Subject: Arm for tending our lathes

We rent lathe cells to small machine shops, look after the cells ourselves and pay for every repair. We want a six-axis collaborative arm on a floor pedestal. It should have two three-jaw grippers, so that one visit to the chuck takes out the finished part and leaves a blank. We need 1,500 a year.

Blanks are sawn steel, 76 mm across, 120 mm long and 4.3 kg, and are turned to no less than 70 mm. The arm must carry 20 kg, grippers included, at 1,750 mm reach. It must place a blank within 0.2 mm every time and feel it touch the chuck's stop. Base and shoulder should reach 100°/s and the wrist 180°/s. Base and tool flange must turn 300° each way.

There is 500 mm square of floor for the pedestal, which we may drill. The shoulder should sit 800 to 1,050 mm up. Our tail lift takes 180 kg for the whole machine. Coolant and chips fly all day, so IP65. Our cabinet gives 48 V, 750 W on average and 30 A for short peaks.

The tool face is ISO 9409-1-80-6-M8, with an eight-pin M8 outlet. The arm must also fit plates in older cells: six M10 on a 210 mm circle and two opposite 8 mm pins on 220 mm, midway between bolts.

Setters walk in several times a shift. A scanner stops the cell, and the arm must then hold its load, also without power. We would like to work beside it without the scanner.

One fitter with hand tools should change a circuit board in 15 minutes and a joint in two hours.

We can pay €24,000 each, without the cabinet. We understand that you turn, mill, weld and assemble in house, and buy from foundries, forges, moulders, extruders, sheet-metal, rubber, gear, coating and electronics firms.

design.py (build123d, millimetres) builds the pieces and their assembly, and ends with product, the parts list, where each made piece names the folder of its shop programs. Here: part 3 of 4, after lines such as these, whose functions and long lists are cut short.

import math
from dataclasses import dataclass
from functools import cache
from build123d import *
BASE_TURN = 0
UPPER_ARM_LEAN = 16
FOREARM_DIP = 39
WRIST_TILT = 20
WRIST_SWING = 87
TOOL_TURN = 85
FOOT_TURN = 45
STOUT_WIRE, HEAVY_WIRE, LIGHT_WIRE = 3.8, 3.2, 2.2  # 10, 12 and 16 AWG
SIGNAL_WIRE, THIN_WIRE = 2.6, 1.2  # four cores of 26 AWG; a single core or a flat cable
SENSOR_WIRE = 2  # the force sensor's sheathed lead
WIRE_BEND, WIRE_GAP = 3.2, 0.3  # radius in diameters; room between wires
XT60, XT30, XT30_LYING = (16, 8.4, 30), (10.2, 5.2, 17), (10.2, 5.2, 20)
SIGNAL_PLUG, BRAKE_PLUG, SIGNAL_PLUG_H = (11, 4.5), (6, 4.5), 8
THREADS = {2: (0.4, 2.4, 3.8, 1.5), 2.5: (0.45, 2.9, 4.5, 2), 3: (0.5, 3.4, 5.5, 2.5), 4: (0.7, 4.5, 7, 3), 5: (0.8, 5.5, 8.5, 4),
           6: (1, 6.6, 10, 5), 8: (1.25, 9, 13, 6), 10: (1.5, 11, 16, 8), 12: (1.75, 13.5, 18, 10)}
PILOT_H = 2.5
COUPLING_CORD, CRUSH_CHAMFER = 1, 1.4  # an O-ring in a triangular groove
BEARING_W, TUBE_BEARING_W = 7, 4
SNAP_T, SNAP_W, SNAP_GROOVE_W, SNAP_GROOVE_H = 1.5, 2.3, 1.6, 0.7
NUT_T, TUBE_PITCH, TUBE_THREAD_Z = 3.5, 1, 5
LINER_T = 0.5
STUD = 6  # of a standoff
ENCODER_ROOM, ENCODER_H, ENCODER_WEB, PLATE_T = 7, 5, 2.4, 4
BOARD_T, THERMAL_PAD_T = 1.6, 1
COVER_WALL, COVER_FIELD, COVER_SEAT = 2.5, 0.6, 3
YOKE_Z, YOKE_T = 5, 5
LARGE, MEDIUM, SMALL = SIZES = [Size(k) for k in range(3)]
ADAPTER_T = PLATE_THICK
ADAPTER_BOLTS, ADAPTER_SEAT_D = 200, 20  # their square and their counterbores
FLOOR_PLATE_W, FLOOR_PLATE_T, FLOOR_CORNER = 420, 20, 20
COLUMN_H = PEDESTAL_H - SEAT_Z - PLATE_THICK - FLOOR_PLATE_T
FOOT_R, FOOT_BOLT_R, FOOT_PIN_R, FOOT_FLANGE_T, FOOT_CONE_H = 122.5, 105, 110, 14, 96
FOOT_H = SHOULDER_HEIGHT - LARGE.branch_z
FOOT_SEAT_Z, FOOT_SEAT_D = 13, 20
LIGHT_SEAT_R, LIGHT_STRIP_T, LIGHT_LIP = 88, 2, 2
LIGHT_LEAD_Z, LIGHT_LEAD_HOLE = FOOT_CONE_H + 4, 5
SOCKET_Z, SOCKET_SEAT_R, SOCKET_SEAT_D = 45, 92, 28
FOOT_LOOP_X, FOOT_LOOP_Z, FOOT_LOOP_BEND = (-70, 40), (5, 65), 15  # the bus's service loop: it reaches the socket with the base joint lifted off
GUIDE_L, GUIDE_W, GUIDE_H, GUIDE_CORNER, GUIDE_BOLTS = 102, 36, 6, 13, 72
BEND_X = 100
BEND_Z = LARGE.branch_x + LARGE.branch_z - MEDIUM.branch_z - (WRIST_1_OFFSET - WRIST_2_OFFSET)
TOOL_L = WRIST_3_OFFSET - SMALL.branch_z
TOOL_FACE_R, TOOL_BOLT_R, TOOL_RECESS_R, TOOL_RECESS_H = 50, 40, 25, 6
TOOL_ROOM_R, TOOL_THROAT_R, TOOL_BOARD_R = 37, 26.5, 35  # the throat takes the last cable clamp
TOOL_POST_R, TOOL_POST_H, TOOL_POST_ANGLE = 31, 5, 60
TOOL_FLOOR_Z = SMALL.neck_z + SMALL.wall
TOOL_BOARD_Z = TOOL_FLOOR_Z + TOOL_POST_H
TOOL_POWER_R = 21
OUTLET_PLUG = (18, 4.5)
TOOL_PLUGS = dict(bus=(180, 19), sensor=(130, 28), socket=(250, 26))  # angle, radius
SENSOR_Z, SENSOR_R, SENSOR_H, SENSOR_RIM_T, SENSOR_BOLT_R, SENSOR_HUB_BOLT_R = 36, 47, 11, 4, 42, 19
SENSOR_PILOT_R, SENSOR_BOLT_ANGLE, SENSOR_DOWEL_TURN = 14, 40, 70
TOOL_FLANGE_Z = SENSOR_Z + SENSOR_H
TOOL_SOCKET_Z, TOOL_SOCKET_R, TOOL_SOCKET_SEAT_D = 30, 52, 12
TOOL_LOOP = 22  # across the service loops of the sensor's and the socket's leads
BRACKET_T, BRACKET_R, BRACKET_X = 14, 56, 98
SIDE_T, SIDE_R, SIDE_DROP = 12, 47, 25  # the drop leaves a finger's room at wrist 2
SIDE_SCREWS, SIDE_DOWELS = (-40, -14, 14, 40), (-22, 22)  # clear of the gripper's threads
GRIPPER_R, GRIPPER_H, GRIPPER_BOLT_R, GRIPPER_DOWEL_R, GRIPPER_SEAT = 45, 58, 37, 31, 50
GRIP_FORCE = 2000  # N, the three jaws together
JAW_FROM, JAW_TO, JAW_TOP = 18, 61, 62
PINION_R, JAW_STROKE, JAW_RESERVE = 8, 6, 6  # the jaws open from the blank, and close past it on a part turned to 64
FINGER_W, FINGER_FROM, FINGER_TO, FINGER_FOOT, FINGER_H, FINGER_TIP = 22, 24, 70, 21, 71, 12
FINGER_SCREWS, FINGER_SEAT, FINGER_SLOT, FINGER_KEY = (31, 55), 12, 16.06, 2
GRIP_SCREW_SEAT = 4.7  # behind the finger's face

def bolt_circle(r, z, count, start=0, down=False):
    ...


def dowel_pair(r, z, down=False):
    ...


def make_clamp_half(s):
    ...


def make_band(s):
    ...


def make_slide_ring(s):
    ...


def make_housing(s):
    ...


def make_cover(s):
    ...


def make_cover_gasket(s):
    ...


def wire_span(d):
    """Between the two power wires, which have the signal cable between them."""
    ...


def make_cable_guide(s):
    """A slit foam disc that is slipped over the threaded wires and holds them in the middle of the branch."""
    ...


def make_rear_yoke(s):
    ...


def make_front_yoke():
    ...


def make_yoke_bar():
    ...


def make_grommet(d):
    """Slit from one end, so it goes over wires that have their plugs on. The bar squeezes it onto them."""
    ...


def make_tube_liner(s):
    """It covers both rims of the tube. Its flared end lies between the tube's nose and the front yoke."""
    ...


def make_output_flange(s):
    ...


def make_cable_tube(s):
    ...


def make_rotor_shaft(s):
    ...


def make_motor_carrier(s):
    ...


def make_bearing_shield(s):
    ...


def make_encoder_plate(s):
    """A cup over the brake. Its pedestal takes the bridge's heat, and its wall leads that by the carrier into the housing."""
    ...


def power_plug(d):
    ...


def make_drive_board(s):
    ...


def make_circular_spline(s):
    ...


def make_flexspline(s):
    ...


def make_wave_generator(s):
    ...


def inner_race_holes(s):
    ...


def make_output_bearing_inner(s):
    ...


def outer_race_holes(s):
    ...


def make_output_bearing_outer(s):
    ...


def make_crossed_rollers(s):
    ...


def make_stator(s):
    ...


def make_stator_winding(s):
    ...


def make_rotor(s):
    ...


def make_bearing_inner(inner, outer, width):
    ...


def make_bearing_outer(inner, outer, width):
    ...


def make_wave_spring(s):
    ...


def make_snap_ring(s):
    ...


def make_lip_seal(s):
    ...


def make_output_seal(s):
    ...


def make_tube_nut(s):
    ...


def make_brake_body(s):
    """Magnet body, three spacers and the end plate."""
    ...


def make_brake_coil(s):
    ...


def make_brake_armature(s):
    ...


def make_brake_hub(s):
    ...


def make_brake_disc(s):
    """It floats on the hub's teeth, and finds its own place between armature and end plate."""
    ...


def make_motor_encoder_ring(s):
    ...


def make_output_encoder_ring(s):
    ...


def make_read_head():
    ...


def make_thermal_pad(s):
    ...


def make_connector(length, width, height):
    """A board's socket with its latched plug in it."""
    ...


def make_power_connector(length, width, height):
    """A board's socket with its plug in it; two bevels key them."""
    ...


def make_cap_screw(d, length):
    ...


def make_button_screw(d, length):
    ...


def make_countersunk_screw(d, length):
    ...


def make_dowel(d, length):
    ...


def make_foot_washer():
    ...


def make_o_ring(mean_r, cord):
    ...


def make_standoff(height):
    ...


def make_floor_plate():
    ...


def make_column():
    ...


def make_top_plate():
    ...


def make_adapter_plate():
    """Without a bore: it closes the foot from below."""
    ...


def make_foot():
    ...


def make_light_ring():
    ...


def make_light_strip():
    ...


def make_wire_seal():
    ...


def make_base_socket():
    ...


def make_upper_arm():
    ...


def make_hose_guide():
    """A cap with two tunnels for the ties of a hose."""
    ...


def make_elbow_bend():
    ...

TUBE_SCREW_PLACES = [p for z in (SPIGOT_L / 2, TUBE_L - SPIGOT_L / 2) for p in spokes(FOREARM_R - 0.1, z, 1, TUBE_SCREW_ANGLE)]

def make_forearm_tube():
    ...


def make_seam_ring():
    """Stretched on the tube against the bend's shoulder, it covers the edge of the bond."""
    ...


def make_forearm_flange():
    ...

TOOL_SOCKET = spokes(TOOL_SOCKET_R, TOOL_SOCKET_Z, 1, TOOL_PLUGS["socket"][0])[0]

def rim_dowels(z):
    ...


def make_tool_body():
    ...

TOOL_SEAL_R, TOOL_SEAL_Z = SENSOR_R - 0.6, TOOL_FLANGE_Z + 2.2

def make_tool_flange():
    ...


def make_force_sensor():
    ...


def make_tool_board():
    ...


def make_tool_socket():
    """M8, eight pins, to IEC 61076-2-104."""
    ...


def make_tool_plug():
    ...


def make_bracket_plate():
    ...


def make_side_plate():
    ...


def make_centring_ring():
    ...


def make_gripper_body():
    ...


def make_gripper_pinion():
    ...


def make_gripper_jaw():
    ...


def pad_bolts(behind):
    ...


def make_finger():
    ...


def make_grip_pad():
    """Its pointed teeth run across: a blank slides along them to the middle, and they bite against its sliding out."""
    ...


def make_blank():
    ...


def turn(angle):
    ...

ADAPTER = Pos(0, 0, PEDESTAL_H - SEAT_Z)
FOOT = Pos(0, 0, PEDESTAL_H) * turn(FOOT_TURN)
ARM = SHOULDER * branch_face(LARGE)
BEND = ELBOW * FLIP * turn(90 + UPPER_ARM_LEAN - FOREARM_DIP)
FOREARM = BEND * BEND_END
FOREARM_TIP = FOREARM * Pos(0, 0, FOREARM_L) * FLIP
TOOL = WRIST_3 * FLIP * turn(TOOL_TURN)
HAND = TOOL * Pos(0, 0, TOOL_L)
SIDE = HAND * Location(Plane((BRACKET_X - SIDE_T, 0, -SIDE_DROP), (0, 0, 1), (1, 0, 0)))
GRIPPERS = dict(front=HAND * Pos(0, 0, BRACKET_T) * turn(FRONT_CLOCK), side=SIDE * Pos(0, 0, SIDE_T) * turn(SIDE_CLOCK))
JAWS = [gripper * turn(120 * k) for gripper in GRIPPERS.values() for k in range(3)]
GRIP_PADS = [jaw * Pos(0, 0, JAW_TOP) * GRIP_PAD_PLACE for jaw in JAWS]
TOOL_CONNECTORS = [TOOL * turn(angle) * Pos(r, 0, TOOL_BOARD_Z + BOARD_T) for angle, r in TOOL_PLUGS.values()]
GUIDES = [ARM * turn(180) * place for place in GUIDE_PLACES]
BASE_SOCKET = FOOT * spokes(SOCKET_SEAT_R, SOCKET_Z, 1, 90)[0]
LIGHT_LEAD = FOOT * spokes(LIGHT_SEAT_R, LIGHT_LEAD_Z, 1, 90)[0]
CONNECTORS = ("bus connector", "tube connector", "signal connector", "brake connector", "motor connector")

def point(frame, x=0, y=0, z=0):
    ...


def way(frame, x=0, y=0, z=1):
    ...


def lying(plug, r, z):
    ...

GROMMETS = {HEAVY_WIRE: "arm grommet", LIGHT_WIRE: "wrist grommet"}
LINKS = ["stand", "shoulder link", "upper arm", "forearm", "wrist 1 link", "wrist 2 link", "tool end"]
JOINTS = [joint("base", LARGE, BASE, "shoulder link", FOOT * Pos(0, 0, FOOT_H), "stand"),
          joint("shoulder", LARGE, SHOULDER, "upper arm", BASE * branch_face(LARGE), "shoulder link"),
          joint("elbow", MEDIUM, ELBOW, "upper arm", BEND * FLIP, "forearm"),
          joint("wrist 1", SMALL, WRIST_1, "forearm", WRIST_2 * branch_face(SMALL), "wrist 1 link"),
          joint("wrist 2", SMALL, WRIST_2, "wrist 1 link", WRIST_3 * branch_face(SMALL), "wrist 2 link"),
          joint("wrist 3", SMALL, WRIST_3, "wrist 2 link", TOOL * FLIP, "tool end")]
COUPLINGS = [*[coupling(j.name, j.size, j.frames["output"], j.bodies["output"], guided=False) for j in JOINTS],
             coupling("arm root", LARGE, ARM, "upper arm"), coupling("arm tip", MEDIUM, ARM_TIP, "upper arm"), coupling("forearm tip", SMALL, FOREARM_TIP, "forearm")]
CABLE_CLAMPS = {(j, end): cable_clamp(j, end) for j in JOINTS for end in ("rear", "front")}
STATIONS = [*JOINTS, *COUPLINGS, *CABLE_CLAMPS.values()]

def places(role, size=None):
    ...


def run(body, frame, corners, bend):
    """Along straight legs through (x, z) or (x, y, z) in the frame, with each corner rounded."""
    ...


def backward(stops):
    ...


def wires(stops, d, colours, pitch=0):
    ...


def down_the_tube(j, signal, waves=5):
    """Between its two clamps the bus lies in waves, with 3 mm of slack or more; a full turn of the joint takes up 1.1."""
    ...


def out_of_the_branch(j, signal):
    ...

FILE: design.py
def bus_sections(signal):
    base, shoulder, elbow, wrist_1, wrist_2, wrist_3 = JOINTS
    tube, branch = lambda j: down_the_tube(j, signal), lambda j: out_of_the_branch(j, signal)
    top, signal_r, signal_bend = TOOL_BOARD_Z + BOARD_T, TOOL_PLUGS["bus"][1], WIRE_BEND * SIGNAL_WIRE
    loop, level = top + SIGNAL_PLUG_H + signal_bend, top + XT30_LYING[1] / 2
    (far, near), (low, high) = FOOT_LOOP_X, FOOT_LOOP_Z
    spare = [(0, high), (far, high), (far, low), (near, low), (near, SOCKET_Z)]
    foot = [("stand", FOOT * turn(45), Vector(0, 0, FOOT_H - 22), Vector(0, 0, -1)),
            *run("stand", FOOT * turn(90), [(0, FOOT_H - 36), *spare, (SOCKET_SEAT_R - 10, SOCKET_Z)], FOOT_LOOP_BEND)]
    bend = run("forearm", BEND, [(0, 10), (0, BEND_Z), (BEND_X, BEND_Z)], 70)
    if signal:
        tool = run("tool end", TOOL, [(0, TOOL_FLOOR_Z), (0, loop), (-signal_r, loop), (-signal_r, top + SIGNAL_PLUG_H)], signal_bend)
    else:
        tool = run("tool end", TOOL, [(0, TOOL_FLOOR_Z), (0, level), (TOOL_POWER_R - XT30_LYING[2] / 2, level)], WIRE_BEND * LIGHT_WIRE)
    return [(tube(base) + foot, HEAVY_WIRE),
            (tube(shoulder) + backward(branch(base)), HEAVY_WIRE),
            (branch(shoulder) + backward(branch(elbow)), HEAVY_WIRE),
            (tube(elbow) + bend + backward(branch(wrist_1)), LIGHT_WIRE),
            (tube(wrist_1) + backward(branch(wrist_2)), LIGHT_WIRE),
            (tube(wrist_2) + backward(branch(wrist_3)), LIGHT_WIRE),
            (tube(wrist_3) + tool, LIGHT_WIRE)]


def bus_harness():
    return [*[cable for stops, d in bus_sections(False) for cable in wires(stops, d, ("red", "black"), wire_span(d))],
            *[cable for stops, _ in bus_sections(True) for cable in wires(stops, SIGNAL_WIRE, ("white",))]]


def tool_lead(use, d, side, end):
    """Up from its plug on the tool board, once round a service loop, and on through the corners of its end."""
    (angle, r), top, bend = TOOL_PLUGS[use], TOOL_BOARD_Z + BOARD_T + SIGNAL_PLUG_H, WIRE_BEND * d
    loop = [(r - x * TOOL_LOOP, side * y * TOOL_LOOP, top + bend) for x, y in ((0, 0), (1, 0), (1, 1), (0, 1))]
    return run("tool end", TOOL * turn(angle), [(r, top), *loop, *end], bend)


def end_leads():
    (_, sensor_r), (socket_angle, socket_r) = TOOL_PLUGS["sensor"], TOOL_PLUGS["socket"]
    rise = SENSOR_Z - (TOOL_BOARD_Z + BOARD_T + SIGNAL_PLUG_H + WIRE_BEND * SENSOR_WIRE)
    outlet, plug_r, port = TOOL * turn(socket_angle), TOOL_SOCKET_R + 16, 15
    light = run("stand", FOOT * turn(90), [(SOCKET_SEAT_R - 10, SOCKET_Z + 5), (38, SOCKET_Z + 5), (38, LIGHT_LEAD_Z), (LIGHT_SEAT_R, LIGHT_LEAD_Z)], 10)
    sensor = tool_lead("sensor", SENSOR_WIRE, -1, [(sensor_r, -rise, SENSOR_Z - rise), (sensor_r, SENSOR_Z)])
    socket = tool_lead("socket", THIN_WIRE, 1, [((socket_r + TOOL_ROOM_R) / 2, TOOL_SOCKET_Z), (TOOL_ROOM_R, TOOL_SOCKET_Z)])
    front = run("tool end", outlet, [(plug_r, TOOL_SOCKET_Z + 7), (plug_r, TOOL_L + BRACKET_T + port), (GRIPPER_R, TOOL_L + BRACKET_T + port)], 15)
    start, clear = (Vector(plug_r, y).rotate(Axis.Z, socket_angle) for y in (7, 32))
    side_x = BRACKET_X + port
    side = (run("tool end", TOOL * Pos(0, 0, TOOL_SOCKET_Z) * Rot(-90, 0, 0), [(start.X, start.Y), (clear.X, clear.Y), (10, clear.Y)], 20)
            + run("tool end", HAND * Pos(0, 0, -SIDE_DROP) * Rot(-90, 0, 0), [(side_x - 25, -62), (side_x, -62), (side_x, -GRIPPER_R)], 15))
    sheathed = ((sensor, SENSOR_WIRE), (socket, THIN_WIRE), (front, 4), (side, 4))
    return wires(light, THIN_WIRE, ("red", "black")) + [cable for stops, d in sheathed for cable in wires(stops, d, ("black",))]


# Lists of pieces

PAINT, PLASTIC, BLACK, BLUE = "#dcdcda paint", "#e2e2de plastic", "#2b2b2d paint", "#5a52b4 paint"
CAST, WROUGHT, STEEL = "aluminium A356", "aluminium 6061-T6", "mild steel S235"  # the castings are heat treated to T6 before machining
SHEET = "aluminium 5052-H32"


def made(name, material, finish):
    return {name: {"folder": name.lower().replace(" ", "_"), "material": material, "finish": finish}}


def unit(name, material, finish, grams, holes=(), **more):
    threads = [{"male": False, "d": h.d, "pitch": h.pitch, "from": point(p), "to": point(p, z=-h.depth)} for h in holes if h.kind == "tap" for p in h.places]
    return {"bought": name, "material": material, "finish": finish, "grams": grams, **({"threads": threads} if threads else {}), **more}


def thread(male, d, pitch, z0, z1):
    return {"male": male, "d": d, "pitch": pitch, "from": [0, 0, z0], "to": [0, 0, z1]}


def cap(d, length):
    return {"bought": f"ISO4762 M{d}x{length}"}


def standoff(height):
    return unit(f"hexagon spacer M3x{height}, male and female", "steel", "zinc steel", round(0.2 * height, 1),
                threads=[thread(True, 3, 0.5, 0, -STUD), thread(False, 3, 0.5, height, max(height - 7, 0.5))])

def sized_pieces(s):
    pick = lambda *values: values[SIZES.index(s)]
    gear = f"strain wave reducer, hat type, size {s.gear}, {s.ratio}:1, with crossed roller bearing"
    motor = f"frameless servo motor {2 * s.stator_r:g} x {s.stator_h}, 48 V, {pick('8 Nm, 16', '4 Nm, 9', '0.8 Nm, 2')} Nm peak, {pick(0.2, 0.2, 0.12)} Nm/A"
    brake = f"spring-applied brake {2 * s.brake_r:g} x {s.brake_h}, {pick(10, 5, 1.2)} Nm, 48 V {pick(14, 10, 5)} W"
    bearing = f"ball bearing {s.bearing}-2RS, {2 * s.seat_r:g} x {2 * s.bearing_r:g} x {BEARING_W}"
    tube_bearing = f"ball bearing {s.tube_bearing}-2RS, {2 * s.tube_seat_r:g} x {2 * s.tube_bearing_r:g} x {TUBE_BEARING_W}"
    power = {HEAVY_WIRE: unit("XT60PW socket and keyed plug, 2 poles, 30 A, 60 A peak, for 12 AWG", "PA6", "yellow plastic", 8),
             LIGHT_WIRE: unit("XT30UPB socket and keyed plug, 2 poles, 15 A, 30 A peak, for 16 AWG", "PA6", "yellow plastic", 2)}
    phases = {STOUT_WIRE: unit("LCC50PW socket and keyed, latching plug, 3 poles, 50 A, for 10 AWG", "PA6", "yellow plastic", 14),
              HEAVY_WIRE: unit("MR60PW socket and keyed plug, 3 poles, 30 A, 60 A peak, for 12 AWG", "PA6", "yellow plastic", 10),
              LIGHT_WIRE: unit("MR30 socket and keyed plug, 3 poles, 15 A, 30 A peak, for 16 AWG", "PA6", "yellow plastic", 2.5)}
    o_ring = lambda r, cord=s.cord: {"bought": f"ORING {2 * r - cord:g}x{cord:g}"}
    bought = {
        "circular spline": unit(gear, "steel", "steel", pick(950, 515, 125)),
        "flexspline": unit(gear, "steel", "steel", pick(320, 180, 75)),
        "wave generator": unit(gear, "steel", "steel", pick(720, 335, 62)),
        "output bearing inner": unit(gear, "steel", "steel", pick(1290, 745, 200), inner_race_holes(s)),
        "output bearing outer": unit(gear, "steel", "blackened steel", pick(1400, 790, 230), outer_race_holes(s)),
        "crossed rollers": unit(gear, "steel", "chrome", pick(100, 56, 23)),
        "stator": unit(motor, "steel", "blackened steel", pick(1160, 530, 182)),
        "stator winding": unit(motor, "copper", "copper", pick(840, 330, 99)),
        "rotor": unit(motor, "steel", "chrome", pick(880, 525, 95)),
        **{f"{end} bearing inner": unit(bearing, "steel", "steel", pick(13, 10, 7)) for end in ("front", "rear")},
        **{f"{end} bearing outer": unit(bearing, "steel", "steel", pick(27, 20, 15)) for end in ("front", "rear")},
        "wave spring": unit(f"wave spring washer for a {2 * s.bearing_r:g} mm bearing, 2 mm free", "spring steel", "steel", 1, flexible=True),
        "lip seal": unit(f"rotary shaft seal {2 * s.land_r:g} x {2 * s.seal_r:g} x {s.carrier_t - 1}, NBR", "rubber NBR", "black rubber", pick(12, 8, 4)),
        "output seal": unit(f"rotary shaft seal {2 * s.lip_r:g} x {2 * s.lip_seat_r:g} x {s.lip_w}, NBR", "rubber NBR", "black rubber", pick(100, 65, 27)),
        "tube bearing inner": unit(tube_bearing, "steel", "steel", pick(3, 2.5, 1.7)), "tube bearing outer": unit(tube_bearing, "steel", "steel", pick(4, 3.5, 2.3)),
        "snap ring": unit(f"snap ring without lugs for a {2 * s.seat_r:g} mm shaft, {SNAP_T} thick", "spring steel", "blackened steel", pick(3.7, 2.9, 2.1), flexible=True),
        "tube nut": unit(f"thin lock nut M{2 * s.nose_r:g}x{TUBE_PITCH:g}", "brass", "chrome", pick(8.5, 5.5, 3.3),
                         threads=[thread(False, 2 * s.nose_r, TUBE_PITCH, 0, NUT_T)]),
        "tube liner": unit(f"thin-wall PTFE sleeving, bore {2 * (s.tube_bore_r - LINER_T):g}, one end flared", "PTFE", "white plastic", pick(12, 7.5, 4.8)),
        "brake body": unit(brake, "steel", "zinc steel", pick(400, 270, 120)),
        "brake coil": unit(brake, "copper", "copper", pick(265, 130, 25)),
        "brake armature": unit(brake, "steel", "blackened steel", pick(95, 65, 32)),
        "brake disc": unit(brake, "steel", "#6b5a48 paint", pick(50, 30, 12)),
        "brake hub": unit(brake, "steel", "steel", pick(42, 30, 17)),
        "motor encoder ring": unit(f"absolute magnetic encoder ring {2 * s.encoder_r:g} x {2 * s.seat_r:g}", "steel", "blackened steel", pick(26, 21, 16)),
        "output encoder ring": unit(f"absolute magnetic encoder ring {2 * s.encoder_r:g} x {2 * s.tube_seat_r - 1:g}", "steel", "blackened steel", pick(68, 48, 29)),
        "thermal pad": unit(f"thermal gap pad 3 W/mK, {s.pad[0]} x {s.pad[1]} x 1.25, squeezed to {THERMAL_PAD_T}", "silicone", "#8fb4d8 plastic", pick(2.7, 0.9, 0.6)),
        "bus connector": power[s.wire], "tube connector": power[s.tube_wire], "motor connector": phases[s.motor_wire],
        "flange o-ring": o_ring(s.ring_seal_r), "carrier o-ring": o_ring(s.hat_seal_r), "coupling o-ring": o_ring(s.coupling_seal_r, COUPLING_CORD),
        "flange screw": cap(s.gear_screw, s.flange_screw_l), "drive screw": cap(s.gear_screw, s.drive_screw_l), "unit screw": cap(s.unit_screw, s.unit_screw_l),
        "brake screw": cap(3, s.brake_screw_l), "clamp screw": cap(s.clamp_screw, s.clamp_screw_l),
        "cover screw": unit(f"self-sealing button head screw M{s.cover_screw}x10, with a nylon patch", "stainless steel 304", "steel", pick(1.3, 1.3, 0.7),
                            threads=[thread(True, s.cover_screw, THREADS[s.cover_screw][0], 0, -10)]),
        "plate screw": cap(*s.plate_screw), "dowel": {"bought": f"ISO2338 {s.dowel}x{s.dowel_l}"},
    }
    own = {"housing": (CAST, PAINT), "cover": ("PC-ABS", PLASTIC), "cover gasket": ("foam", "black rubber"), "output flange": ("aluminium 7075-T6", "aluminium"),
           "cable tube": (WROUGHT, "aluminium"), "rotor shaft": ("alloy steel 42CrMo4", "steel"), "motor carrier": (CAST, "aluminium"),
           "bearing shield": (WROUGHT, "aluminium"), "encoder plate": (WROUGHT, "aluminium"), "drive board": ("FR4", "green plastic"),
           "clamp half": (WROUGHT, "aluminium"), "band": ("rubber NBR", "#bfc0c0 plastic"), "slide ring": ("PTFE", "white plastic"),
           "cable guide": ("foam", "black rubber"), "rear yoke": (SHEET, "aluminium")}
    pieces = {f"{s.name} {role}": entry for role, entry in bought.items()}
    for role, (material, finish) in own.items():
        pieces |= made(f"{s.name} {role}", material, finish)
    pieces[f"{s.name} cable tube"]["threads"] = [thread(True, 2 * s.nose_r, TUBE_PITCH, PILOT_H - NUT_T, TUBE_THREAD_Z)]
    return pieces


def numbered(name, count, first=1):
    return [f"{name}-{k}" for k in range(first, first + count)]


TOOL_BOARD_PLUGS = [*numbered("Tool connector", 2), "Outlet connector-1", "Tool power connector-1"]


def joint_joins(j):
    pairs = [("stator", "motor carrier", "glue"),  # bonded, since a warm carrier grows away from it
             ("lip seal", "motor carrier", "press"), ("output seal", "housing", "press"),
             ("tube bearing inner", "cable tube", "press"), ("output encoder ring", "cable tube", "glue"),  # the three come out to the rear as one
             ("motor encoder ring", "rotor shaft", "glue"),  # retaining compound fills the play at bore and flat; it lets go when heated
             ("cover gasket", "housing", "glue"),
             ("thermal pad", "encoder plate", "glue"),  # it sticks by its own tack
             *[(role, "rotor shaft", "press") for role in ("rotor", "wave generator", "front bearing inner", "rear bearing inner")]]
    return [[*j.copies(a, b), how] for a, b, how in pairs] + [[plug, *j.copies("drive board"), "solder"] for plug in j.copies(*CONNECTORS)]


# The piece with the spigot and the one with the socket, at each coupling
COUPLED = [("Foot-1", "Large output flange-1"), ("Large housing-1", "Large output flange-2"), ("Elbow bend-1", "Medium output flange-1"),
           ("Small housing-2", "Small output flange-1"), ("Small housing-3", "Small output flange-2"), ("Tool body-1", "Small output flange-3"),
           ("Large housing-2", "Upper arm-1"), ("Medium housing-1", "Upper arm-1"), ("Small housing-1", "Forearm flange-1")]


def cable_guides(c):
    return c.copies("cable guide") if "cable guide" in c.layout else []


def coupling_joins(c, spigot, socket):
    # All dowels are m6 in H7, and drawn at their nominal size
    halves = c.copies("clamp half")
    return [*[[half, flange, "clamp"] for half in halves for flange in (spigot, socket)], *[[dowel, socket, "press"] for dowel in c.copies("dowel")],
            *[[guide, spigot, "press"] for guide in cable_guides(c)]]


# Order of assembly

def put(copies, direction=(0, 0, 1), travel=60):
    return {"put": copies if isinstance(copies, list) else [copies], "from": list(direction), "travel": travel}


def one_by_one(copies, frames, travel=30):
    return [put(name, way(frame), travel) for name, frame in zip(copies, frames)]


def cable_clamp_steps(j, end):
    """The clamp is shut on a mark of the threaded bus, which sets the slack, and then screwed to its standoffs."""
    c = CABLE_CLAMPS[j, end]
    along, aside = way(c.frames["case"]), way(c.frames["case"], -1, 0, 0)
    shut = [{"put": c.copies(f"{end} yoke")}, *[put(c.copies(role), aside, 20) for role in (GROMMETS[j.size.tube_wire], "yoke bar", "bar screw")]]
    return [put(c.copies("yoke standoff"), along, 40), {"group": c.name, "steps": shut}, put(f"@{c.name}", along, 40), put(c.copies("yoke screw"), along, 40)]


def joint_steps(j):
    """The drive is built as a unit, slid into its housing from the output side and screwed from the rear. Seal and flange follow.
    The board goes in, and comes out, through the cover's opening."""
    rear = lambda *roles: put(j.copies(*roles), way(j.frames["case"]), j.size.end_z)
    front = lambda *roles: put(j.copies(*roles), way(j.frames["case"], z=-1), j.size.end_z)
    first = lambda *roles: {"put": j.copies(*roles)}
    built = lambda name, side: put(f"@{j.name} {name}", way(j.frames["case"], z=side), j.size.end_z)
    bearing_ring, encoder_ring = one_by_one(j.copies("snap ring"), j.places("snap ring"), 40)
    groups = {
        "board set": [first("drive board"), rear(*CONNECTORS)],
        "shaft set": [first("rotor shaft"), rear("rotor")],
        "tube set": [first("cable tube"), rear("tube bearing inner", "tube bearing outer"), rear("output encoder ring")],
        "flange set": [first("output flange"), dowels_in(j.name), rear("wave spring")],
        "encoder set": [first("encoder plate"), *one_by_one(j.copies("read head"), j.places("read head")), *one_by_one(j.copies("read head screw"), j.places("read head screw"))],
        "gear set": [first("circular spline", "flexspline", "wave generator", "output bearing inner", "output bearing outer", "crossed rollers"),
                     rear("carrier o-ring"), front("flange o-ring")],
        "drive": [first("motor carrier"), rear("stator", "stator winding"), front("lip seal"), built("shaft set", 1), rear("bearing shield"),
                  rear("rear bearing inner", "rear bearing outer"), bearing_ring, built("gear set", -1), rear("unit screw"),
                  front("front bearing inner", "front bearing outer"), rear("brake body", "brake coil", "brake armature", "brake disc", "brake hub"),
                  rear("brake screw"), rear("motor encoder ring"), encoder_ring, built("encoder set", 1), rear("plate screw"), rear("board standoff"),
                  built("tube set", 1)],
        "joint": [first("housing"), front("slide ring"), built("drive", -1), rear("drive screw"), front("output seal"), built("flange set", -1),
                  front("flange screw"), front("tube nut"), rear("thermal pad"), built("board set", 1), rear("board screw"),
                  front("tube liner"), *cable_clamp_steps(j, "front"), *cable_clamp_steps(j, "rear")],
    }
    return [{"group": f"{j.name} {name}", "steps": steps} for name, steps in groups.items()]


def coupling_named(name):
    return next(c for c in COUPLINGS if c.name == name)


def dowels_in(name):
    c = coupling_named(name)
    return put(c.copies("dowel"), way(c.frames["case"], z=-1), 30)


def seal_on(name):
    c = coupling_named(name)
    return put(c.copies("coupling o-ring") + cable_guides(c), way(c.frames["case"]), 30)


def couple_on(what, name, side):
    """Mates a piece or group at a coupling and closes the clamp."""
    c = coupling_named(name)
    halves = [put(half, way(place, 0, 1, 0), 120) for half, place in zip(c.copies("clamp half"), c.places("clamp half"))]
    return [put(what, way(c.frames["case"], z=side), 40), *halves, *one_by_one(c.copies("clamp screw"), c.places("clamp screw"), 60),
            {"put": c.copies("band"), "in_place": "opened"}]  # a closed ring: it waits on the neighbour and is stretched over the clamp


def gripper_copies(k):
    return [f"Gripper body-{k + 1}", f"Gripper pinion-{k + 1}", *numbered("Gripper jaw", 3, 3 * k + 1)]


def hand_steps():
    steps = [put(["Centring ring-1", "Tool dowel-1"], way(HAND)), put("@bracket", way(HAND), 150), put(numbered("Bracket screw", 6), way(HAND))]
    for n, pad in enumerate(GRIP_PADS, 1):
        steps.append({"group": f"finger {n}", "steps": [{"put": [f"Finger-{n}"]}, put(f"Grip pad-{n}", way(pad), 30),
                                                        put(numbered("Pad screw", 2, 2 * n - 1), way(pad, z=-1), 30)]})
    for k, frame in enumerate(GRIPPERS.values()):
        steps += [put(copies, way(frame), 80) for copies in (gripper_copies(k), numbered("Gripper screw", 3, 3 * k + 1), *[f"@finger {3 * k + n}" for n in (1, 2, 3)],
                                                            numbered("Finger screw", 6, 6 * k + 1), f"Blank-{k + 1}")]
    return steps + [put("Tool plug-1", way(TOOL * TOOL_SOCKET), 20)]


def assembly_order():
    tube_screws = one_by_one(numbered("Tube screw", 2), [FOREARM * place for place in TUBE_SCREW_PLACES])
    outward = lambda *steps: [put(copies, way(TOOL)) for copies in steps]
    groups = {
        "upper arm set": [{"put": ["Upper arm-1"]}, dowels_in("arm root"), dowels_in("arm tip")],
        "forearm set": [{"put": ["Elbow bend-1"]}, seal_on("elbow"), put("Forearm tube-1", way(FOREARM)), put("Forearm flange-1", way(FOREARM)), *tube_screws,
                        dowels_in("forearm tip"), {"put": ["Seam ring-1"], "in_place": "opened"}],  # stretched over the tube
        "tool board set": [{"put": ["Tool board-1"]}, *outward(TOOL_BOARD_PLUGS)],
        "tool flange set": [{"put": ["Tool flange-1"]}, put(numbered("Hub dowel", 2), way(TOOL, z=-1)),
                            {"put": ["Tool o-ring-1"], "in_place": "opened"}],  # stretched into its groove
        "tool set": [{"put": ["Tool body-1"]}, seal_on("wrist 3"), put("Tool socket-1", way(TOOL * TOOL_SOCKET)),
                     *outward(numbered("Tool standoff", 3), "@tool board set", numbered("Tool board screw", 3), numbered("Rim dowel", 2))],
        "bracket": [{"put": ["Side plate-1"]}, *outward(numbered("Bracket dowel", 2), "Bracket plate-1", numbered("Side screw", 4), numbered("Gripper dowel", 2)),
                    put(numbered("Gripper dowel", 2, 3), way(SIDE))],
    }
    return [
        {"put": ["Floor plate-1"]}, put("Column-1"), put("Top plate-1"), put("Adapter plate-1"), put(numbered("Adapter screw", 4)), put(numbered("Foot pin", 2)),
        put("Foot-1"), put(numbered("Foot washer", 6), travel=120), put(numbered("Foot bolt", 6), travel=140),
        put("Base socket-1", way(BASE_SOCKET)), put("Wire seal-1", way(LIGHT_LEAD), 20), put("Light strip-1"), put("Light ring-1"),
        *[group for j in JOINTS for group in joint_steps(j)],
        *[{"group": name, "steps": steps} for name, steps in groups.items()],
        seal_on("base"), *couple_on("@base joint", "base", 1),
        seal_on("shoulder"), *couple_on("@shoulder joint", "shoulder", 1),
        seal_on("arm root"), *couple_on("@upper arm set", "arm root", 1),
        {"group": "elbow with seal", "steps": [{"put": ["@elbow joint"]}, seal_on("arm tip")]}, *couple_on("@elbow with seal", "arm tip", -1),
        *couple_on("@forearm set", "elbow", -1),
        *[step for name, at in (("wrist 1", "forearm tip"), ("wrist 2", "wrist 1"), ("wrist 3", "wrist 2"))
          for step in ({"group": f"{name} with seal", "steps": [{"put": [f"@{name} joint"]}, seal_on(at)]}, *couple_on(f"@{name} with seal", at, -1))],
        *couple_on("@tool set", "wrist 3", -1),  # still open: the bus is plugged into the tool board before the sensor shuts it in
        *outward("Force sensor-1", numbered("Sensor screw", 6), "@tool flange set", numbered("Tool flange screw", 8)),
        *[put(j.copies(role), way(j.frames["case"]), 30) for j in JOINTS for role in ("cover gasket", "cover", "cover screw")],
        put(numbered("Hose guide", 2), way(GUIDES[0]), 20), put(numbered("Guide screw", 4), way(GUIDES[0]), 20),
        *hand_steps(),
    ]


def bodies():
    listed = {
        "stand": ["Floor plate-1"], "shoulder link": [],
        "upper arm": ["Upper arm-1", *numbered("Hose guide", 2), *numbered("Guide screw", 4)],
        "forearm": ["Elbow bend-1", "Forearm tube-1", "Seam ring-1", "Forearm flange-1", *numbered("Tube screw", 2)],
        "wrist 1 link": [], "wrist 2 link": [],
        "tool end": [name for piece, count in {
            "Tool body": 1, "Tool flange": 1, "Force sensor": 1, "Tool board": 1, "Tool socket": 1, "Tool plug": 1, "Tool o-ring": 1, "Tool connector": 2,
            "Outlet connector": 1, "Tool standoff": 3, "Tool board screw": 3, "Sensor screw": 6, "Tool flange screw": 8, "Centring ring": 1, "Tool dowel": 1, "Bracket plate": 1,
            "Side plate": 1, "Bracket screw": 6, "Side screw": 4, "Bracket dowel": 2, "Gripper dowel": 4, "Gripper body": 2, "Gripper screw": 6, "Blank": 2,
            "Tool power connector": 1, "Hub dowel": 2, "Rim dowel": 2,
        }.items() for name in numbered(piece, count)],
    }
    for station in STATIONS:
        for role, (side, _) in station.layout.items():
            listed.setdefault(station.bodies[side], []).extend(station.copies(role))
    for k, name in enumerate(GRIPPERS):
        listed[f"{name} pinion"] = [f"Gripper pinion-{k + 1}"]
        for n in range(1, 4):
            jaw = 3 * k + n
            listed[f"{name} jaw {n}"] = [f"Gripper jaw-{jaw}", f"Finger-{jaw}", f"Grip pad-{jaw}", *numbered("Finger screw", 2, 2 * jaw - 1),
                                         *numbered("Pad screw", 2, 2 * jaw - 1)]
    return listed


GRIP_TURN = math.floor(math.degrees(JAW_STROKE / PINION_R))
# Each axis turns 360 degrees each way from its zero, where the arm lies level. The controller keeps the links apart.
# The side gripper passes wrist 2 with 28 mm, room for a finger but not for a hand: the cell's safeguard stop halts the arm before anyone reaches it.
POSE = (BASE_TURN - FOOT_TURN, UPPER_ARM_LEAN - 90, 90 - UPPER_ARM_LEAN + FOREARM_DIP, FOREARM_DIP + WRIST_TILT, WRIST_SWING, -TOOL_TURN)


def mechanism():
    joints, couples, drives = [], [], []
    for j, parent, child, angle in zip(JOINTS, LINKS, LINKS[1:], POSE):
        s, line = j.size, {"type": "hinge", "at": point(j.frames["case"], z=j.size.roller_z), "axis": way(j.frames["case"])}
        case_moves = j.bodies["case"] == child
        joints += [{"name": j.name, "on": parent, "moves": child, "range": [-360 - angle, 360 - angle], **line},
                   {"name": f"{j.name} motor", "on": j.bodies["case"], "moves": j.bodies["rotor"], **line}]
        couples.append({"follows": f"{j.name} motor", "drive": j.name, "ratio": (s.ratio + 1) * (-1 if case_moves else 1), "unit": True,
                        "between": j.copies("wave generator", "flexspline" if case_moves else "circular spline")})
        # Rated: the motor's torque through the gear at 80%. Peak: what the gear bears again and again.
        # For the gears' life the controller keeps the mean over their turns under 586, 281 and 64 N m.
        drives.append({"joint": j.name, "by": j.copies("stator", "rotor"), "rated": s.rated, "peak": s.peak, "speed": s.speed, "brake": True})
    for k, (name, frame) in enumerate(GRIPPERS.items()):
        body, pinion, *jaws = gripper_copies(k)
        joints.append({"name": f"{name} grip", "type": "hinge", "on": "tool end", "moves": f"{name} pinion", "at": point(frame, z=30), "axis": way(frame, z=-1),
                       "range": [0, GRIP_TURN]})  # without a blank the jaws close 6 mm further
        drives.append({"joint": f"{name} grip", "by": [body, pinion], "rated": GRIP_FORCE * PINION_R / 1000, "peak": 20, "speed": 90, "brake": True})
        for n, jaw in enumerate(jaws):
            slide, along = f"{name} jaw {n + 1}", JAWS[3 * k + n]
            joints.append({"name": slide, "type": "slide", "on": "tool end", "moves": slide, "at": point(along, 30, 0, 47), "axis": way(along, 1, 0, 0), "range": [0, JAW_STROKE]})
            couples.append({"follows": slide, "drive": f"{name} grip", "ratio": math.radians(PINION_R), "between": [jaw, pinion], "unit": True})
    return {"joints": joints, "couples": couples, "drives": drives}


def arm_move(seconds, *angles):
    return {"move": {j.name: angle for j, angle in zip(JOINTS, angles)}, "seconds": seconds}


if __name__ == "__main__":
    assembly = Compound(children=[
        Pos() * make_floor_plate(),  # Floor plate-1
        Pos(0, 0, FLOOR_PLATE_T) * make_column(),  # Column-1
        Pos(0, 0, FLOOR_PLATE_T + COLUMN_H) * make_top_plate(),  # Top plate-1
        ADAPTER * make_adapter_plate(),  # Adapter plate-1
        *[ADAPTER * at * make_cap_screw(12, 30) for at in bolt_circle(ADAPTER_BOLTS / math.sqrt(2), ADAPTER_T - 13, 4, 45)],  # Adapter screw
        *[FOOT * at * make_dowel(8, 24) for at in bolt_circle(FOOT_PIN_R, -12, 2, 90)],  # Foot pin
        FOOT * make_foot(),  # Foot-1
        *[FOOT * at * make_foot_washer() for at in bolt_circle(FOOT_BOLT_R, FOOT_SEAT_Z, 6)],  # Foot washer
        *[FOOT * at * make_cap_screw(10, 35) for at in bolt_circle(FOOT_BOLT_R, FOOT_SEAT_Z + 1.6, 6)],  # Foot bolt
        BASE_SOCKET * make_base_socket(),  # Base socket-1
        LIGHT_LEAD * make_wire_seal(),  # Wire seal-1
        FOOT * Pos(0, 0, FOOT_CONE_H) * make_light_strip(),  # Light strip-1
        FOOT * Pos(0, 0, FOOT_CONE_H) * make_light_ring(),  # Light ring-1

        *[at * make_housing(LARGE) for at in places("housing", LARGE)],  # Large housing
        *[at * make_cover(LARGE) for at in places("cover", LARGE)],  # Large cover
        *[at * make_cover_gasket(LARGE) for at in places("cover gasket", LARGE)],  # Large cover gasket
        *[at * make_button_screw(LARGE.cover_screw, 10) for at in places("cover screw", LARGE)],  # Large cover screw
        *[at * make_slide_ring(LARGE) for at in places("slide ring", LARGE)],  # Large slide ring
        *[at * make_band(LARGE) for at in places("band", LARGE)],  # Large band
        *[at * make_clamp_half(LARGE) for at in places("clamp half", LARGE)],  # Large clamp half
        *[at * make_cap_screw(LARGE.clamp_screw, LARGE.clamp_screw_l) for at in places("clamp screw", LARGE)],  # Large clamp screw
        *[at * make_dowel(LARGE.dowel, LARGE.dowel_l) for at in places("dowel", LARGE)],  # Large dowel
        *[at * make_output_flange(LARGE) for at in places("output flange", LARGE)],  # Large output flange
        *[at * make_cap_screw(LARGE.gear_screw, LARGE.flange_screw_l) for at in places("flange screw", LARGE)],  # Large flange screw
        *[at * make_o_ring(LARGE.ring_seal_r, LARGE.cord) for at in places("flange o-ring", LARGE)],  # Large flange o-ring
        *[at * make_output_seal(LARGE) for at in places("output seal", LARGE)],  # Large output seal
        *[at * make_o_ring(LARGE.coupling_seal_r, COUPLING_CORD) for at in places("coupling o-ring", LARGE)],  # Large coupling o-ring
        *[at * make_cable_tube(LARGE) for at in places("cable tube", LARGE)],  # Large cable tube
        *[at * make_tube_nut(LARGE) for at in places("tube nut", LARGE)],  # Large tube nut
        *[at * make_bearing_inner(LARGE.tube_seat_r, LARGE.tube_bearing_r, TUBE_BEARING_W) for at in places("tube bearing inner", LARGE)],  # Large tube bearing inner
        *[at * make_bearing_outer(LARGE.tube_seat_r, LARGE.tube_bearing_r, TUBE_BEARING_W) for at in places("tube bearing outer", LARGE)],  # Large tube bearing outer
        *[at * make_cable_guide(LARGE) for at in places("cable guide", LARGE)],  # Large cable guide
        *[at * make_tube_liner(LARGE) for at in places("tube liner", LARGE)],  # Large tube liner
        *[at * make_rear_yoke(LARGE) for at in places("rear yoke", LARGE)],  # Large rear yoke
        *[at * make_circular_spline(LARGE) for at in places("circular spline", LARGE)],  # Large circular spline
        *[at * make_flexspline(LARGE) for at in places("flexspline", LARGE)],  # Large flexspline
        *[at * make_wave_generator(LARGE) for at in places("wave generator", LARGE)],  # Large wave generator
        *[at * make_output_bearing_inner(LARGE) for at in places("output bearing inner", LARGE)],  # Large output bearing inner
        *[at * make_output_bearing_outer(LARGE) for at in places("output bearing outer", LARGE)],  # Large output bearing outer
        *[at * make_crossed_rollers(LARGE) for at in places("crossed rollers", LARGE)],  # Large crossed rollers
        *[at * make_o_ring(LARGE.hat_seal_r, LARGE.cord) for at in places("carrier o-ring", LARGE)],  # Large carrier o-ring
        *[at * make_motor_carrier(LARGE) for at in places("motor carrier", LARGE)],  # Large motor carrier
        *[at * make_cap_screw(LARGE.unit_screw, LARGE.unit_screw_l) for at in places("unit screw", LARGE)],  # Large unit screw
        *[at * make_cap_screw(LARGE.gear_screw, LARGE.drive_screw_l) for at in places("drive screw", LARGE)],  # Large drive screw
        *[at * make_lip_seal(LARGE) for at in places("lip seal", LARGE)],  # Large lip seal
        *[at * make_stator(LARGE) for at in places("stator", LARGE)],  # Large stator
        *[at * make_stator_winding(LARGE) for at in places("stator winding", LARGE)],  # Large stator winding
        *[at * make_rotor(LARGE) for at in places("rotor", LARGE)],  # Large rotor
        *[at * make_rotor_shaft(LARGE) for at in places("rotor shaft", LARGE)],  # Large rotor shaft
        *[at * make_bearing_inner(LARGE.seat_r, LARGE.bearing_r, BEARING_W) for at in places("front bearing inner", LARGE)],  # Large front bearing inner
        *[at * make_bearing_outer(LARGE.seat_r, LARGE.bearing_r, BEARING_W) for at in places("front bearing outer", LARGE)],  # Large front bearing outer
        *[at * make_bearing_inner(LARGE.seat_r, LARGE.bearing_r, BEARING_W) for at in places("rear bearing inner", LARGE)],  # Large rear bearing inner
        *[at * make_bearing_outer(LARGE.seat_r, LARGE.bearing_r, BEARING_W) for at in places("rear bearing outer", LARGE)],  # Large rear bearing outer
        *[at * make_wave_spring(LARGE) for at in places("wave spring", LARGE)],  # Large wave spring
        *[at * make_bearing_shield(LARGE) for at in places("bearing shield", LARGE)],  # Large bearing shield
        *[at * make_brake_body(LARGE) for at in places("brake body", LARGE)],  # Large brake body
        *[at * make_brake_coil(LARGE) for at in places("brake coil", LARGE)],  # Large brake coil
        *[at * make_brake_armature(LARGE) for at in places("brake armature", LARGE)],  # Large brake armature
        *[at * make_brake_disc(LARGE) for at in places("brake disc", LARGE)],  # Large brake disc
        *[at * make_brake_hub(LARGE) for at in places("brake hub", LARGE)],  # Large brake hub
        *[at * make_snap_ring(LARGE) for at in places("snap ring", LARGE)],  # Large snap ring
        *[at * make_cap_screw(3, LARGE.brake_screw_l) for at in places("brake screw", LARGE)],  # Large brake screw
        *[at * make_motor_encoder_ring(LARGE) for at in places("motor encoder ring", LARGE)],  # Large motor encoder ring
        *[at * make_output_encoder_ring(LARGE) for at in places("output encoder ring", LARGE)],  # Large output encoder ring
        *[at * make_cap_screw(*LARGE.plate_screw) for at in places("plate screw", LARGE)],  # Large plate screw
        *[at * make_encoder_plate(LARGE) for at in places("encoder plate", LARGE)],  # Large encoder plate
        *[at * make_thermal_pad(LARGE) for at in places("thermal pad", LARGE)],  # Large thermal pad
        *[at * make_drive_board(LARGE) for at in places("drive board", LARGE)],  # Large drive board
        *[at * make_power_connector(*power_plug(LARGE.wire)) for at in places("bus connector", LARGE)],  # Large bus connector
        *[at * make_power_connector(*power_plug(LARGE.tube_wire)) for at in places("tube connector", LARGE)],  # Large tube connector
        *[at * make_power_connector(*LARGE.motor_plug) for at in places("motor connector", LARGE)],  # Large motor connector

        *[at * make_housing(MEDIUM) for at in places("housing", MEDIUM)],  # Medium housing
        *[at * make_cover(MEDIUM) for at in places("cover", MEDIUM)],  # Medium cover
        *[at * make_cover_gasket(MEDIUM) for at in places("cover gasket", MEDIUM)],  # Medium cover gasket
        *[at * make_button_screw(MEDIUM.cover_screw, 10) for at in places("cover screw", MEDIUM)],  # Medium cover screw
        *[at * make_slide_ring(MEDIUM) for at in places("slide ring", MEDIUM)],  # Medium slide ring
        *[at * make_band(MEDIUM) for at in places("band", MEDIUM)],  # Medium band
        *[at * make_clamp_half(MEDIUM) for at in places("clamp half", MEDIUM)],  # Medium clamp half
        *[at * make_cap_screw(MEDIUM.clamp_screw, MEDIUM.clamp_screw_l) for at in places("clamp screw", MEDIUM)],  # Medium clamp screw
        *[at * make_dowel(MEDIUM.dowel, MEDIUM.dowel_l) for at in places("dowel", MEDIUM)],  # Medium dowel
        *[at * make_output_flange(MEDIUM) for at in places("output flange", MEDIUM)],  # Medium output flange
        *[at * make_cap_screw(MEDIUM.gear_screw, MEDIUM.flange_screw_l) for at in places("flange screw", MEDIUM)],  # Medium flange screw
        *[at * make_o_ring(MEDIUM.ring_seal_r, MEDIUM.cord) for at in places("flange o-ring", MEDIUM)],  # Medium flange o-ring
        *[at * make_output_seal(MEDIUM) for at in places("output seal", MEDIUM)],  # Medium output seal
        *[at * make_o_ring(MEDIUM.coupling_seal_r, COUPLING_CORD) for at in places("coupling o-ring", MEDIUM)],  # Medium coupling o-ring
        *[at * make_cable_tube(MEDIUM) for at in places("cable tube", MEDIUM)],  # Medium cable tube
        *[at * make_tube_nut(MEDIUM) for at in places("tube nut", MEDIUM)],  # Medium tube nut
        *[at * make_bearing_inner(MEDIUM.tube_seat_r, MEDIUM.tube_bearing_r, TUBE_BEARING_W) for at in places("tube bearing inner", MEDIUM)],  # Medium tube bearing inner
        *[at * make_bearing_outer(MEDIUM.tube_seat_r, MEDIUM.tube_bearing_r, TUBE_BEARING_W) for at in places("tube bearing outer", MEDIUM)],  # Medium tube bearing outer
        *[at * make_cable_guide(MEDIUM) for at in places("cable guide", MEDIUM)],  # Medium cable guide
        *[at * make_tube_liner(MEDIUM) for at in places("tube liner", MEDIUM)],  # Medium tube liner
        *[at * make_rear_yoke(MEDIUM) for at in places("rear yoke", MEDIUM)],  # Medium rear yoke
        *[at * make_circular_spline(MEDIUM) for at in places("circular spline", MEDIUM)],  # Medium circular spline
        *[at * make_flexspline(MEDIUM) for at in places("flexspline", MEDIUM)],  # Medium flexspline
        *[at * make_wave_generator(MEDIUM) for at in places("wave generator", MEDIUM)],  # Medium wave generator
        *[at * make_output_bearing_inner(MEDIUM) for at in places("output bearing inner", MEDIUM)],  # Medium output bearing inner
        *[at * make_output_bearing_outer(MEDIUM) for at in places("output bearing outer", MEDIUM)],  # Medium output bearing outer
        *[at * make_crossed_rollers(MEDIUM) for at in places("crossed rollers", MEDIUM)],  # Medium crossed rollers
        *[at * make_o_ring(MEDIUM.hat_seal_r, MEDIUM.cord) for at in places("carrier o-ring", MEDIUM)],  # Medium carrier o-ring
        *[at * make_motor_carrier(MEDIUM) for at in places("motor carrier", MEDIUM)],  # Medium motor carrier
        *[at * make_cap_screw(MEDIUM.unit_screw, MEDIUM.unit_screw_l) for at in places("unit screw", MEDIUM)],  # Medium unit screw
        *[at * make_cap_screw(MEDIUM.gear_screw, MEDIUM.drive_screw_l) for at in places("drive screw", MEDIUM)],  # Medium drive screw
        *[at * make_lip_seal(MEDIUM) for at in places("lip seal", MEDIUM)],  # Medium lip seal
        *[at * make_stator(MEDIUM) for at in places("stator", MEDIUM)],  # Medium stator
        *[at * make_stator_winding(MEDIUM) for at in places("stator winding", MEDIUM)],  # Medium stator winding
        *[at * make_rotor(MEDIUM) for at in places("rotor", MEDIUM)],  # Medium rotor
        *[at * make_rotor_shaft(MEDIUM) for at in places("rotor shaft", MEDIUM)],  # Medium rotor shaft
        *[at * make_bearing_inner(MEDIUM.seat_r, MEDIUM.bearing_r, BEARING_W) for at in places("front bearing inner", MEDIUM)],  # Medium front bearing inner
        *[at * make_bearing_outer(MEDIUM.seat_r, MEDIUM.bearing_r, BEARING_W) for at in places("front bearing outer", MEDIUM)],  # Medium front bearing outer
        *[at * make_bearing_inner(MEDIUM.seat_r, MEDIUM.bearing_r, BEARING_W) for at in places("rear bearing inner", MEDIUM)],  # Medium rear bearing inner
        *[at * make_bearing_outer(MEDIUM.seat_r, MEDIUM.bearing_r, BEARING_W) for at in places("rear bearing outer", MEDIUM)],  # Medium rear bearing outer
        *[at * make_wave_spring(MEDIUM) for at in places("wave spring", MEDIUM)],  # Medium wave spring
        *[at * make_bearing_shield(MEDIUM) for at in places("bearing shield", MEDIUM)],  # Medium bearing shield
        *[at * make_brake_body(MEDIUM) for at in places("brake body", MEDIUM)],  # Medium brake body
        *[at * make_brake_coil(MEDIUM) for at in places("brake coil", MEDIUM)],  # Medium brake coil
        *[at * make_brake_armature(MEDIUM) for at in places("brake armature", MEDIUM)],  # Medium brake armature
        *[at * make_brake_disc(MEDIUM) for at in places("brake disc", MEDIUM)],  # Medium brake disc
        *[at * make_brake_hub(MEDIUM) for at in places("brake hub", MEDIUM)],  # Medium brake hub
        *[at * make_snap_ring(MEDIUM) for at in places("snap ring", MEDIUM)],  # Medium snap ring
        *[at * make_cap_screw(3, MEDIUM.brake_screw_l) for at in places("brake screw", MEDIUM)],  # Medium brake screw
        *[at * make_motor_encoder_ring(MEDIUM) for at in places("motor encoder ring", MEDIUM)],  # Medium motor encoder ring
        *[at * make_output_encoder_ring(MEDIUM) for at in places("output encoder ring", MEDIUM)],  # Medium output encoder ring
        *[at * make_cap_screw(*MEDIUM.plate_screw) for at in places("plate screw", MEDIUM)],  # Medium plate screw
        *[at * make_encoder_plate(MEDIUM) for at in places("encoder plate", MEDIUM)],  # Medium encoder plate
        *[at * make_thermal_pad(MEDIUM) for at in places("thermal pad", MEDIUM)],  # Medium thermal pad
        *[at * make_drive_board(MEDIUM) for at in places("drive board", MEDIUM)],  # Medium drive board
        *[at * make_power_connector(*power_plug(MEDIUM.wire)) for at in places("bus connector", MEDIUM)],  # Medium bus connector
        *[at * make_power_connector(*power_plug(MEDIUM.tube_wire)) for at in places("tube connector", MEDIUM)],  # Medium tube connector
        *[at * make_power_connector(*MEDIUM.motor_plug) for at in places("motor connector", MEDIUM)],  # Medium motor connector

        *[at * make_housing(SMALL) for at in places("housing", SMALL)],  # Small housing
        *[at * make_cover(SMALL) for at in places("cover", SMALL)],  # Small cover
        *[at * make_cover_gasket(SMALL) for at in places("cover gasket", SMALL)],  # Small cover gasket
        *[at * make_button_screw(SMALL.cover_screw, 10) for at in places("cover screw", SMALL)],  # Small cover screw
        *[at * make_slide_ring(SMALL) for at in places("slide ring", SMALL)],  # Small slide ring
        *[at * make_band(SMALL) for at in places("band", SMALL)],  # Small band
        *[at * make_clamp_half(SMALL) for at in places("clamp half", SMALL)],  # Small clamp half
        *[at * make_cap_screw(SMALL.clamp_screw, SMALL.clamp_screw_l) for at in places("clamp screw", SMALL)],  # Small clamp screw
        *[at * make_dowel(SMALL.dowel, SMALL.dowel_l) for at in places("dowel", SMALL)],  # Small dowel
        *[at * make_output_flange(SMALL) for at in places("output flange", SMALL)],  # Small output flange
        *[at * make_cap_screw(SMALL.gear_screw, SMALL.flange_screw_l) for at in places("flange screw", SMALL)],  # Small flange screw
        *[at * make_o_ring(SMALL.ring_seal_r, SMALL.cord) for at in places("flange o-ring", SMALL)],  # Small flange o-ring
        *[at * make_output_seal(SMALL) for at in places("output seal", SMALL)],  # Small output seal
        *[at * make_o_ring(SMALL.coupling_seal_r, COUPLING_CORD) for at in places("coupling o-ring", SMALL)],  # Small coupling o-ring
        *[at * make_cable_tube(SMALL) for at in places("cable tube", SMALL)],  # Small cable tube
        *[at * make_tube_nut(SMALL) for at in places("tube nut", SMALL)],  # Small tube nut
        *[at * make_bearing_inner(SMALL.tube_seat_r, SMALL.tube_bearing_r, TUBE_BEARING_W) for at in places("tube bearing inner", SMALL)],  # Small tube bearing inner
        *[at * make_bearing_outer(SMALL.tube_seat_r, SMALL.tube_bearing_r, TUBE_BEARING_W) for at in places("tube bearing outer", SMALL)],  # Small tube bearing outer
        *[at * make_cable_guide(SMALL) for at in places("cable guide", SMALL)],  # Small cable guide
        *[at * make_tube_liner(SMALL) for at in places("tube liner", SMALL)],  # Small tube liner
        *[at * make_rear_yoke(SMALL) for at in places("rear yoke", SMALL)],  # Small rear yoke
        *[at * make_circular_spline(SMALL) for at in places("circular spline", SMALL)],  # Small circular spline
        *[at * make_flexspline(SMALL) for at in places("flexspline", SMALL)],  # Small flexspline
        *[at * make_wave_generator(SMALL) for at in places("wave generator", SMALL)],  # Small wave generator
        *[at * make_output_bearing_inner(SMALL) for at in places("output bearing inner", SMALL)],  # Small output bearing inner
        *[at * make_output_bearing_outer(SMALL) for at in places("output bearing outer", SMALL)],  # Small output bearing outer
        *[at * make_crossed_rollers(SMALL) for at in places("crossed rollers", SMALL)],  # Small crossed rollers
        *[at * make_o_ring(SMALL.hat_seal_r, SMALL.cord) for at in places("carrier o-ring", SMALL)],  # Small carrier o-ring
        *[at * make_motor_carrier(SMALL) for at in places("motor carrier", SMALL)],  # Small motor carrier
        *[at * make_cap_screw(SMALL.unit_screw, SMALL.unit_screw_l) for at in places("unit screw", SMALL)],  # Small unit screw
        *[at * make_cap_screw(SMALL.gear_screw, SMALL.drive_screw_l) for at in places("drive screw", SMALL)],  # Small drive screw
        *[at * make_lip_seal(SMALL) for at in places("lip seal", SMALL)],  # Small lip seal
        *[at * make_stator(SMALL) for at in places("stator", SMALL)],  # Small stator
        *[at * make_stator_winding(SMALL) for at in places("stator winding", SMALL)],  # Small stator winding
        *[at * make_rotor(SMALL) for at in places("rotor", SMALL)],  # Small rotor
        *[at * make_rotor_shaft(SMALL) for at in places("rotor shaft", SMALL)],  # Small rotor shaft
        *[at * make_bearing_inner(SMALL.seat_r, SMALL.bearing_r, BEARING_W) for at in places("front bearing inner", SMALL)],  # Small front bearing inner
        *[at * make_bearing_outer(SMALL.seat_r, SMALL.bearing_r, BEARING_W) for at in places("front bearing outer", SMALL)],  # Small front bearing outer
        *[at * make_bearing_inner(SMALL.seat_r, SMALL.bearing_r, BEARING_W) for at in places("rear bearing inner", SMALL)],  # Small rear bearing inner
        *[at * make_bearing_outer(SMALL.seat_r, SMALL.bearing_r, BEARING_W) for at in places("rear bearing outer", SMALL)],  # Small rear bearing outer
        *[at * make_wave_spring(SMALL) for at in places("wave spring", SMALL)],  # Small wave spring
        *[at * make_bearing_shield(SMALL) for at in places("bearing shield", SMALL)],  # Small bearing shield
        *[at * make_brake_body(SMALL) for at in places("brake body", SMALL)],  # Small brake body
        *[at * make_brake_coil(SMALL) for at in places("brake coil", SMALL)],  # Small brake coil
        *[at * make_brake_armature(SMALL) for at in places("brake armature", SMALL)],  # Small brake armature
        *[at * make_brake_disc(SMALL) for at in places("brake disc", SMALL)],  # Small brake disc
        *[at * make_brake_hub(SMALL) for at in places("brake hub", SMALL)],  # Small brake hub
        *[at * make_snap_ring(SMALL) for at in places("snap ring", SMALL)],  # Small snap ring
        *[at * make_cap_screw(3, SMALL.brake_screw_l) for at in places("brake screw", SMALL)],  # Small brake screw
        *[at * make_motor_encoder_ring(SMALL) for at in places("motor encoder ring", SMALL)],  # Small motor encoder ring
        *[at * make_output_encoder_ring(SMALL) for at in places("output encoder ring", SMALL)],  # Small output encoder ring

        *[at * make_cap_screw(*SMALL.plate_screw) for at in places("plate screw", SMALL)],  # Small plate screw
        *[at * make_encoder_plate(SMALL) for at in places("encoder plate", SMALL)],  # Small encoder plate
        *[at * make_thermal_pad(SMALL) for at in places("thermal pad", SMALL)],  # Small thermal pad
        *[at * make_drive_board(SMALL) for at in places("drive board", SMALL)],  # Small drive board
        *[at * make_power_connector(*power_plug(SMALL.wire)) for at in places("bus connector", SMALL)],  # Small bus connector
        *[at * make_power_connector(*power_plug(SMALL.tube_wire)) for at in places("tube connector", SMALL)],  # Small tube connector
        *[at * make_power_connector(*SMALL.motor_plug) for at in places("motor connector", SMALL)],  # Small motor connector

        *[at * make_read_head() for at in places("read head")],  # Read head
        *[at * make_cap_screw(2, 6) for at in places("read head screw")],  # Read head screw
        *[at * make_standoff(ENCODER_ROOM) for at in places("board standoff")],  # Board standoff
        *[at * make_cap_screw(3, 6) for at in places("board screw")],  # Board screw
        *[at * make_connector(*SIGNAL_PLUG, SIGNAL_PLUG_H) for at in places("signal connector")],  # Signal connector
        *[at * make_connector(*BRAKE_PLUG, SIGNAL_PLUG_H) for at in places("brake connector")],  # Brake connector
        *[at * make_front_yoke() for at in places("front yoke")],  # Front yoke
        *[at * make_yoke_bar() for at in places("yoke bar")],  # Yoke bar
        *[at * make_cap_screw(2.5, 10) for at in places("bar screw")],  # Bar screw
        *[at * make_grommet(HEAVY_WIRE) for at in places("arm grommet")],  # Arm grommet
        *[at * make_grommet(LIGHT_WIRE) for at in places("wrist grommet")],  # Wrist grommet
        *[at * make_standoff(YOKE_Z) for at in places("yoke standoff")],  # Yoke standoff
        *[at * make_cap_screw(3, 8) for at in places("yoke screw")],  # Yoke screw

        ARM * turn(180) * make_upper_arm(),  # Upper arm-1
        *[at * make_hose_guide() for at in GUIDES],  # Hose guide
        *[guide * at * make_button_screw(4, 10) for guide in GUIDES for at in bolt_circle(GUIDE_BOLTS / 2, COVER_SEAT, 2)],  # Guide screw
        BEND * make_elbow_bend(),  # Elbow bend-1
        FOREARM * make_forearm_tube(),  # Forearm tube-1
        FOREARM * make_seam_ring(),  # Seam ring-1
        FOREARM_TIP * make_forearm_flange(),  # Forearm flange-1
        *[FOREARM * at * make_countersunk_screw(3, 8) for at in TUBE_SCREW_PLACES],  # Tube screw

        TOOL * make_tool_body(),  # Tool body-1
        TOOL * make_force_sensor(),  # Force sensor-1
        TOOL * make_tool_flange(),  # Tool flange-1
        TOOL * Pos(0, 0, TOOL_SEAL_Z) * make_o_ring(TOOL_SEAL_R, 1.5),  # Tool o-ring-1
        *[TOOL * at * make_cap_screw(4, 12) for at in bolt_circle(SENSOR_BOLT_R, SENSOR_Z + SENSOR_RIM_T, 6, SENSOR_BOLT_ANGLE)],  # Sensor screw
        *[TOOL * at * make_cap_screw(4, 16) for at in bolt_circle(SENSOR_HUB_BOLT_R, TOOL_L - TOOL_RECESS_H - 5, 8)],  # Tool flange screw
        *[TOOL * at * make_dowel(4, 10) for at in rim_dowels(SENSOR_Z - 6)],  # Rim dowel
        *[TOOL * at * make_dowel(5, 12) for at in dowel_pair(SENSOR_HUB_BOLT_R, TOOL_FLANGE_Z - 6)],  # Hub dowel
        *[TOOL * at * make_standoff(TOOL_POST_H) for at in bolt_circle(TOOL_POST_R, TOOL_FLOOR_Z, 3, TOOL_POST_ANGLE)],  # Tool standoff
        TOOL * Pos(0, 0, TOOL_BOARD_Z) * make_tool_board(),  # Tool board-1
        *[TOOL * at * make_cap_screw(3, 5) for at in bolt_circle(TOOL_POST_R, TOOL_BOARD_Z + BOARD_T, 3, TOOL_POST_ANGLE)],  # Tool board screw
        *[at * make_connector(*SIGNAL_PLUG, SIGNAL_PLUG_H) for at in TOOL_CONNECTORS[:2]],  # Tool connector
        TOOL_CONNECTORS[2] * make_connector(*OUTLET_PLUG, SIGNAL_PLUG_H),  # Outlet connector-1
        TOOL * lying(XT30_LYING, TOOL_POWER_R, TOOL_BOARD_Z + BOARD_T) * make_power_connector(*XT30_LYING),  # Tool power connector-1
        TOOL * TOOL_SOCKET * make_tool_socket(),  # Tool socket-1
        TOOL * TOOL_SOCKET * make_tool_plug(),  # Tool plug-1

        HAND * Pos(0, 0, -TOOL_RECESS_H) * make_centring_ring(),  # Centring ring-1
        HAND * Pos(0, TOOL_BOLT_R, -9) * make_dowel(8, 16),  # Tool dowel-1
        HAND * make_bracket_plate(),  # Bracket plate-1
        SIDE * make_side_plate(),  # Side plate-1
        *[HAND * at * make_cap_screw(8, 16) for at in bolt_circle(TOOL_BOLT_R, BRACKET_T - 8.5, 6)],  # Bracket screw
        *[HAND * Pos(BRACKET_X - SIDE_T / 2, y, BRACKET_T - 6) * make_cap_screw(5, 20) for y in SIDE_SCREWS],  # Side screw
        *[HAND * Pos(BRACKET_X - SIDE_T / 2, y, -6) * make_dowel(5, 10) for y in SIDE_DOWELS],  # Bracket dowel
        *[g * at * make_dowel(5, 10) for g in GRIPPERS.values() for at in bolt_circle(GRIPPER_DOWEL_R, -6, 3)[1:]],  # Gripper dowel
        *[g * make_gripper_body() for g in GRIPPERS.values()],  # Gripper body
        *[g * make_gripper_pinion() for g in GRIPPERS.values()],  # Gripper pinion
        *[g * at * make_cap_screw(6, 60) for g in GRIPPERS.values() for at in bolt_circle(GRIPPER_BOLT_R, GRIPPER_SEAT, 3, 60)],  # Gripper screw
        *[at * make_gripper_jaw() for at in JAWS],  # Gripper jaw
        *[at * Pos(0, 0, JAW_TOP) * make_finger() for at in JAWS],  # Finger
        *[at * Pos(x, 0, JAW_TOP + FINGER_SEAT) * make_cap_screw(5, 20) for at in JAWS for x in FINGER_SCREWS],  # Finger screw
        *[at * make_grip_pad() for at in GRIP_PADS],  # Grip pad
        *[jaw * Pos(0, 0, JAW_TOP) * at * make_cap_screw(3, 8) for jaw in JAWS for at in pad_bolts(GRIP_SCREW_SEAT)],  # Pad screw
        *[g * Pos(0, 0, JAW_TOP + FINGER_FOOT) * make_blank() for g in GRIPPERS.values()],  # Blank
    ])

    gripper = f"three-jaw gripper 90 mm, {GRIP_FORCE} N, with servo motor 24 V 40 W, planetary gearbox, brake and rack and pinion"
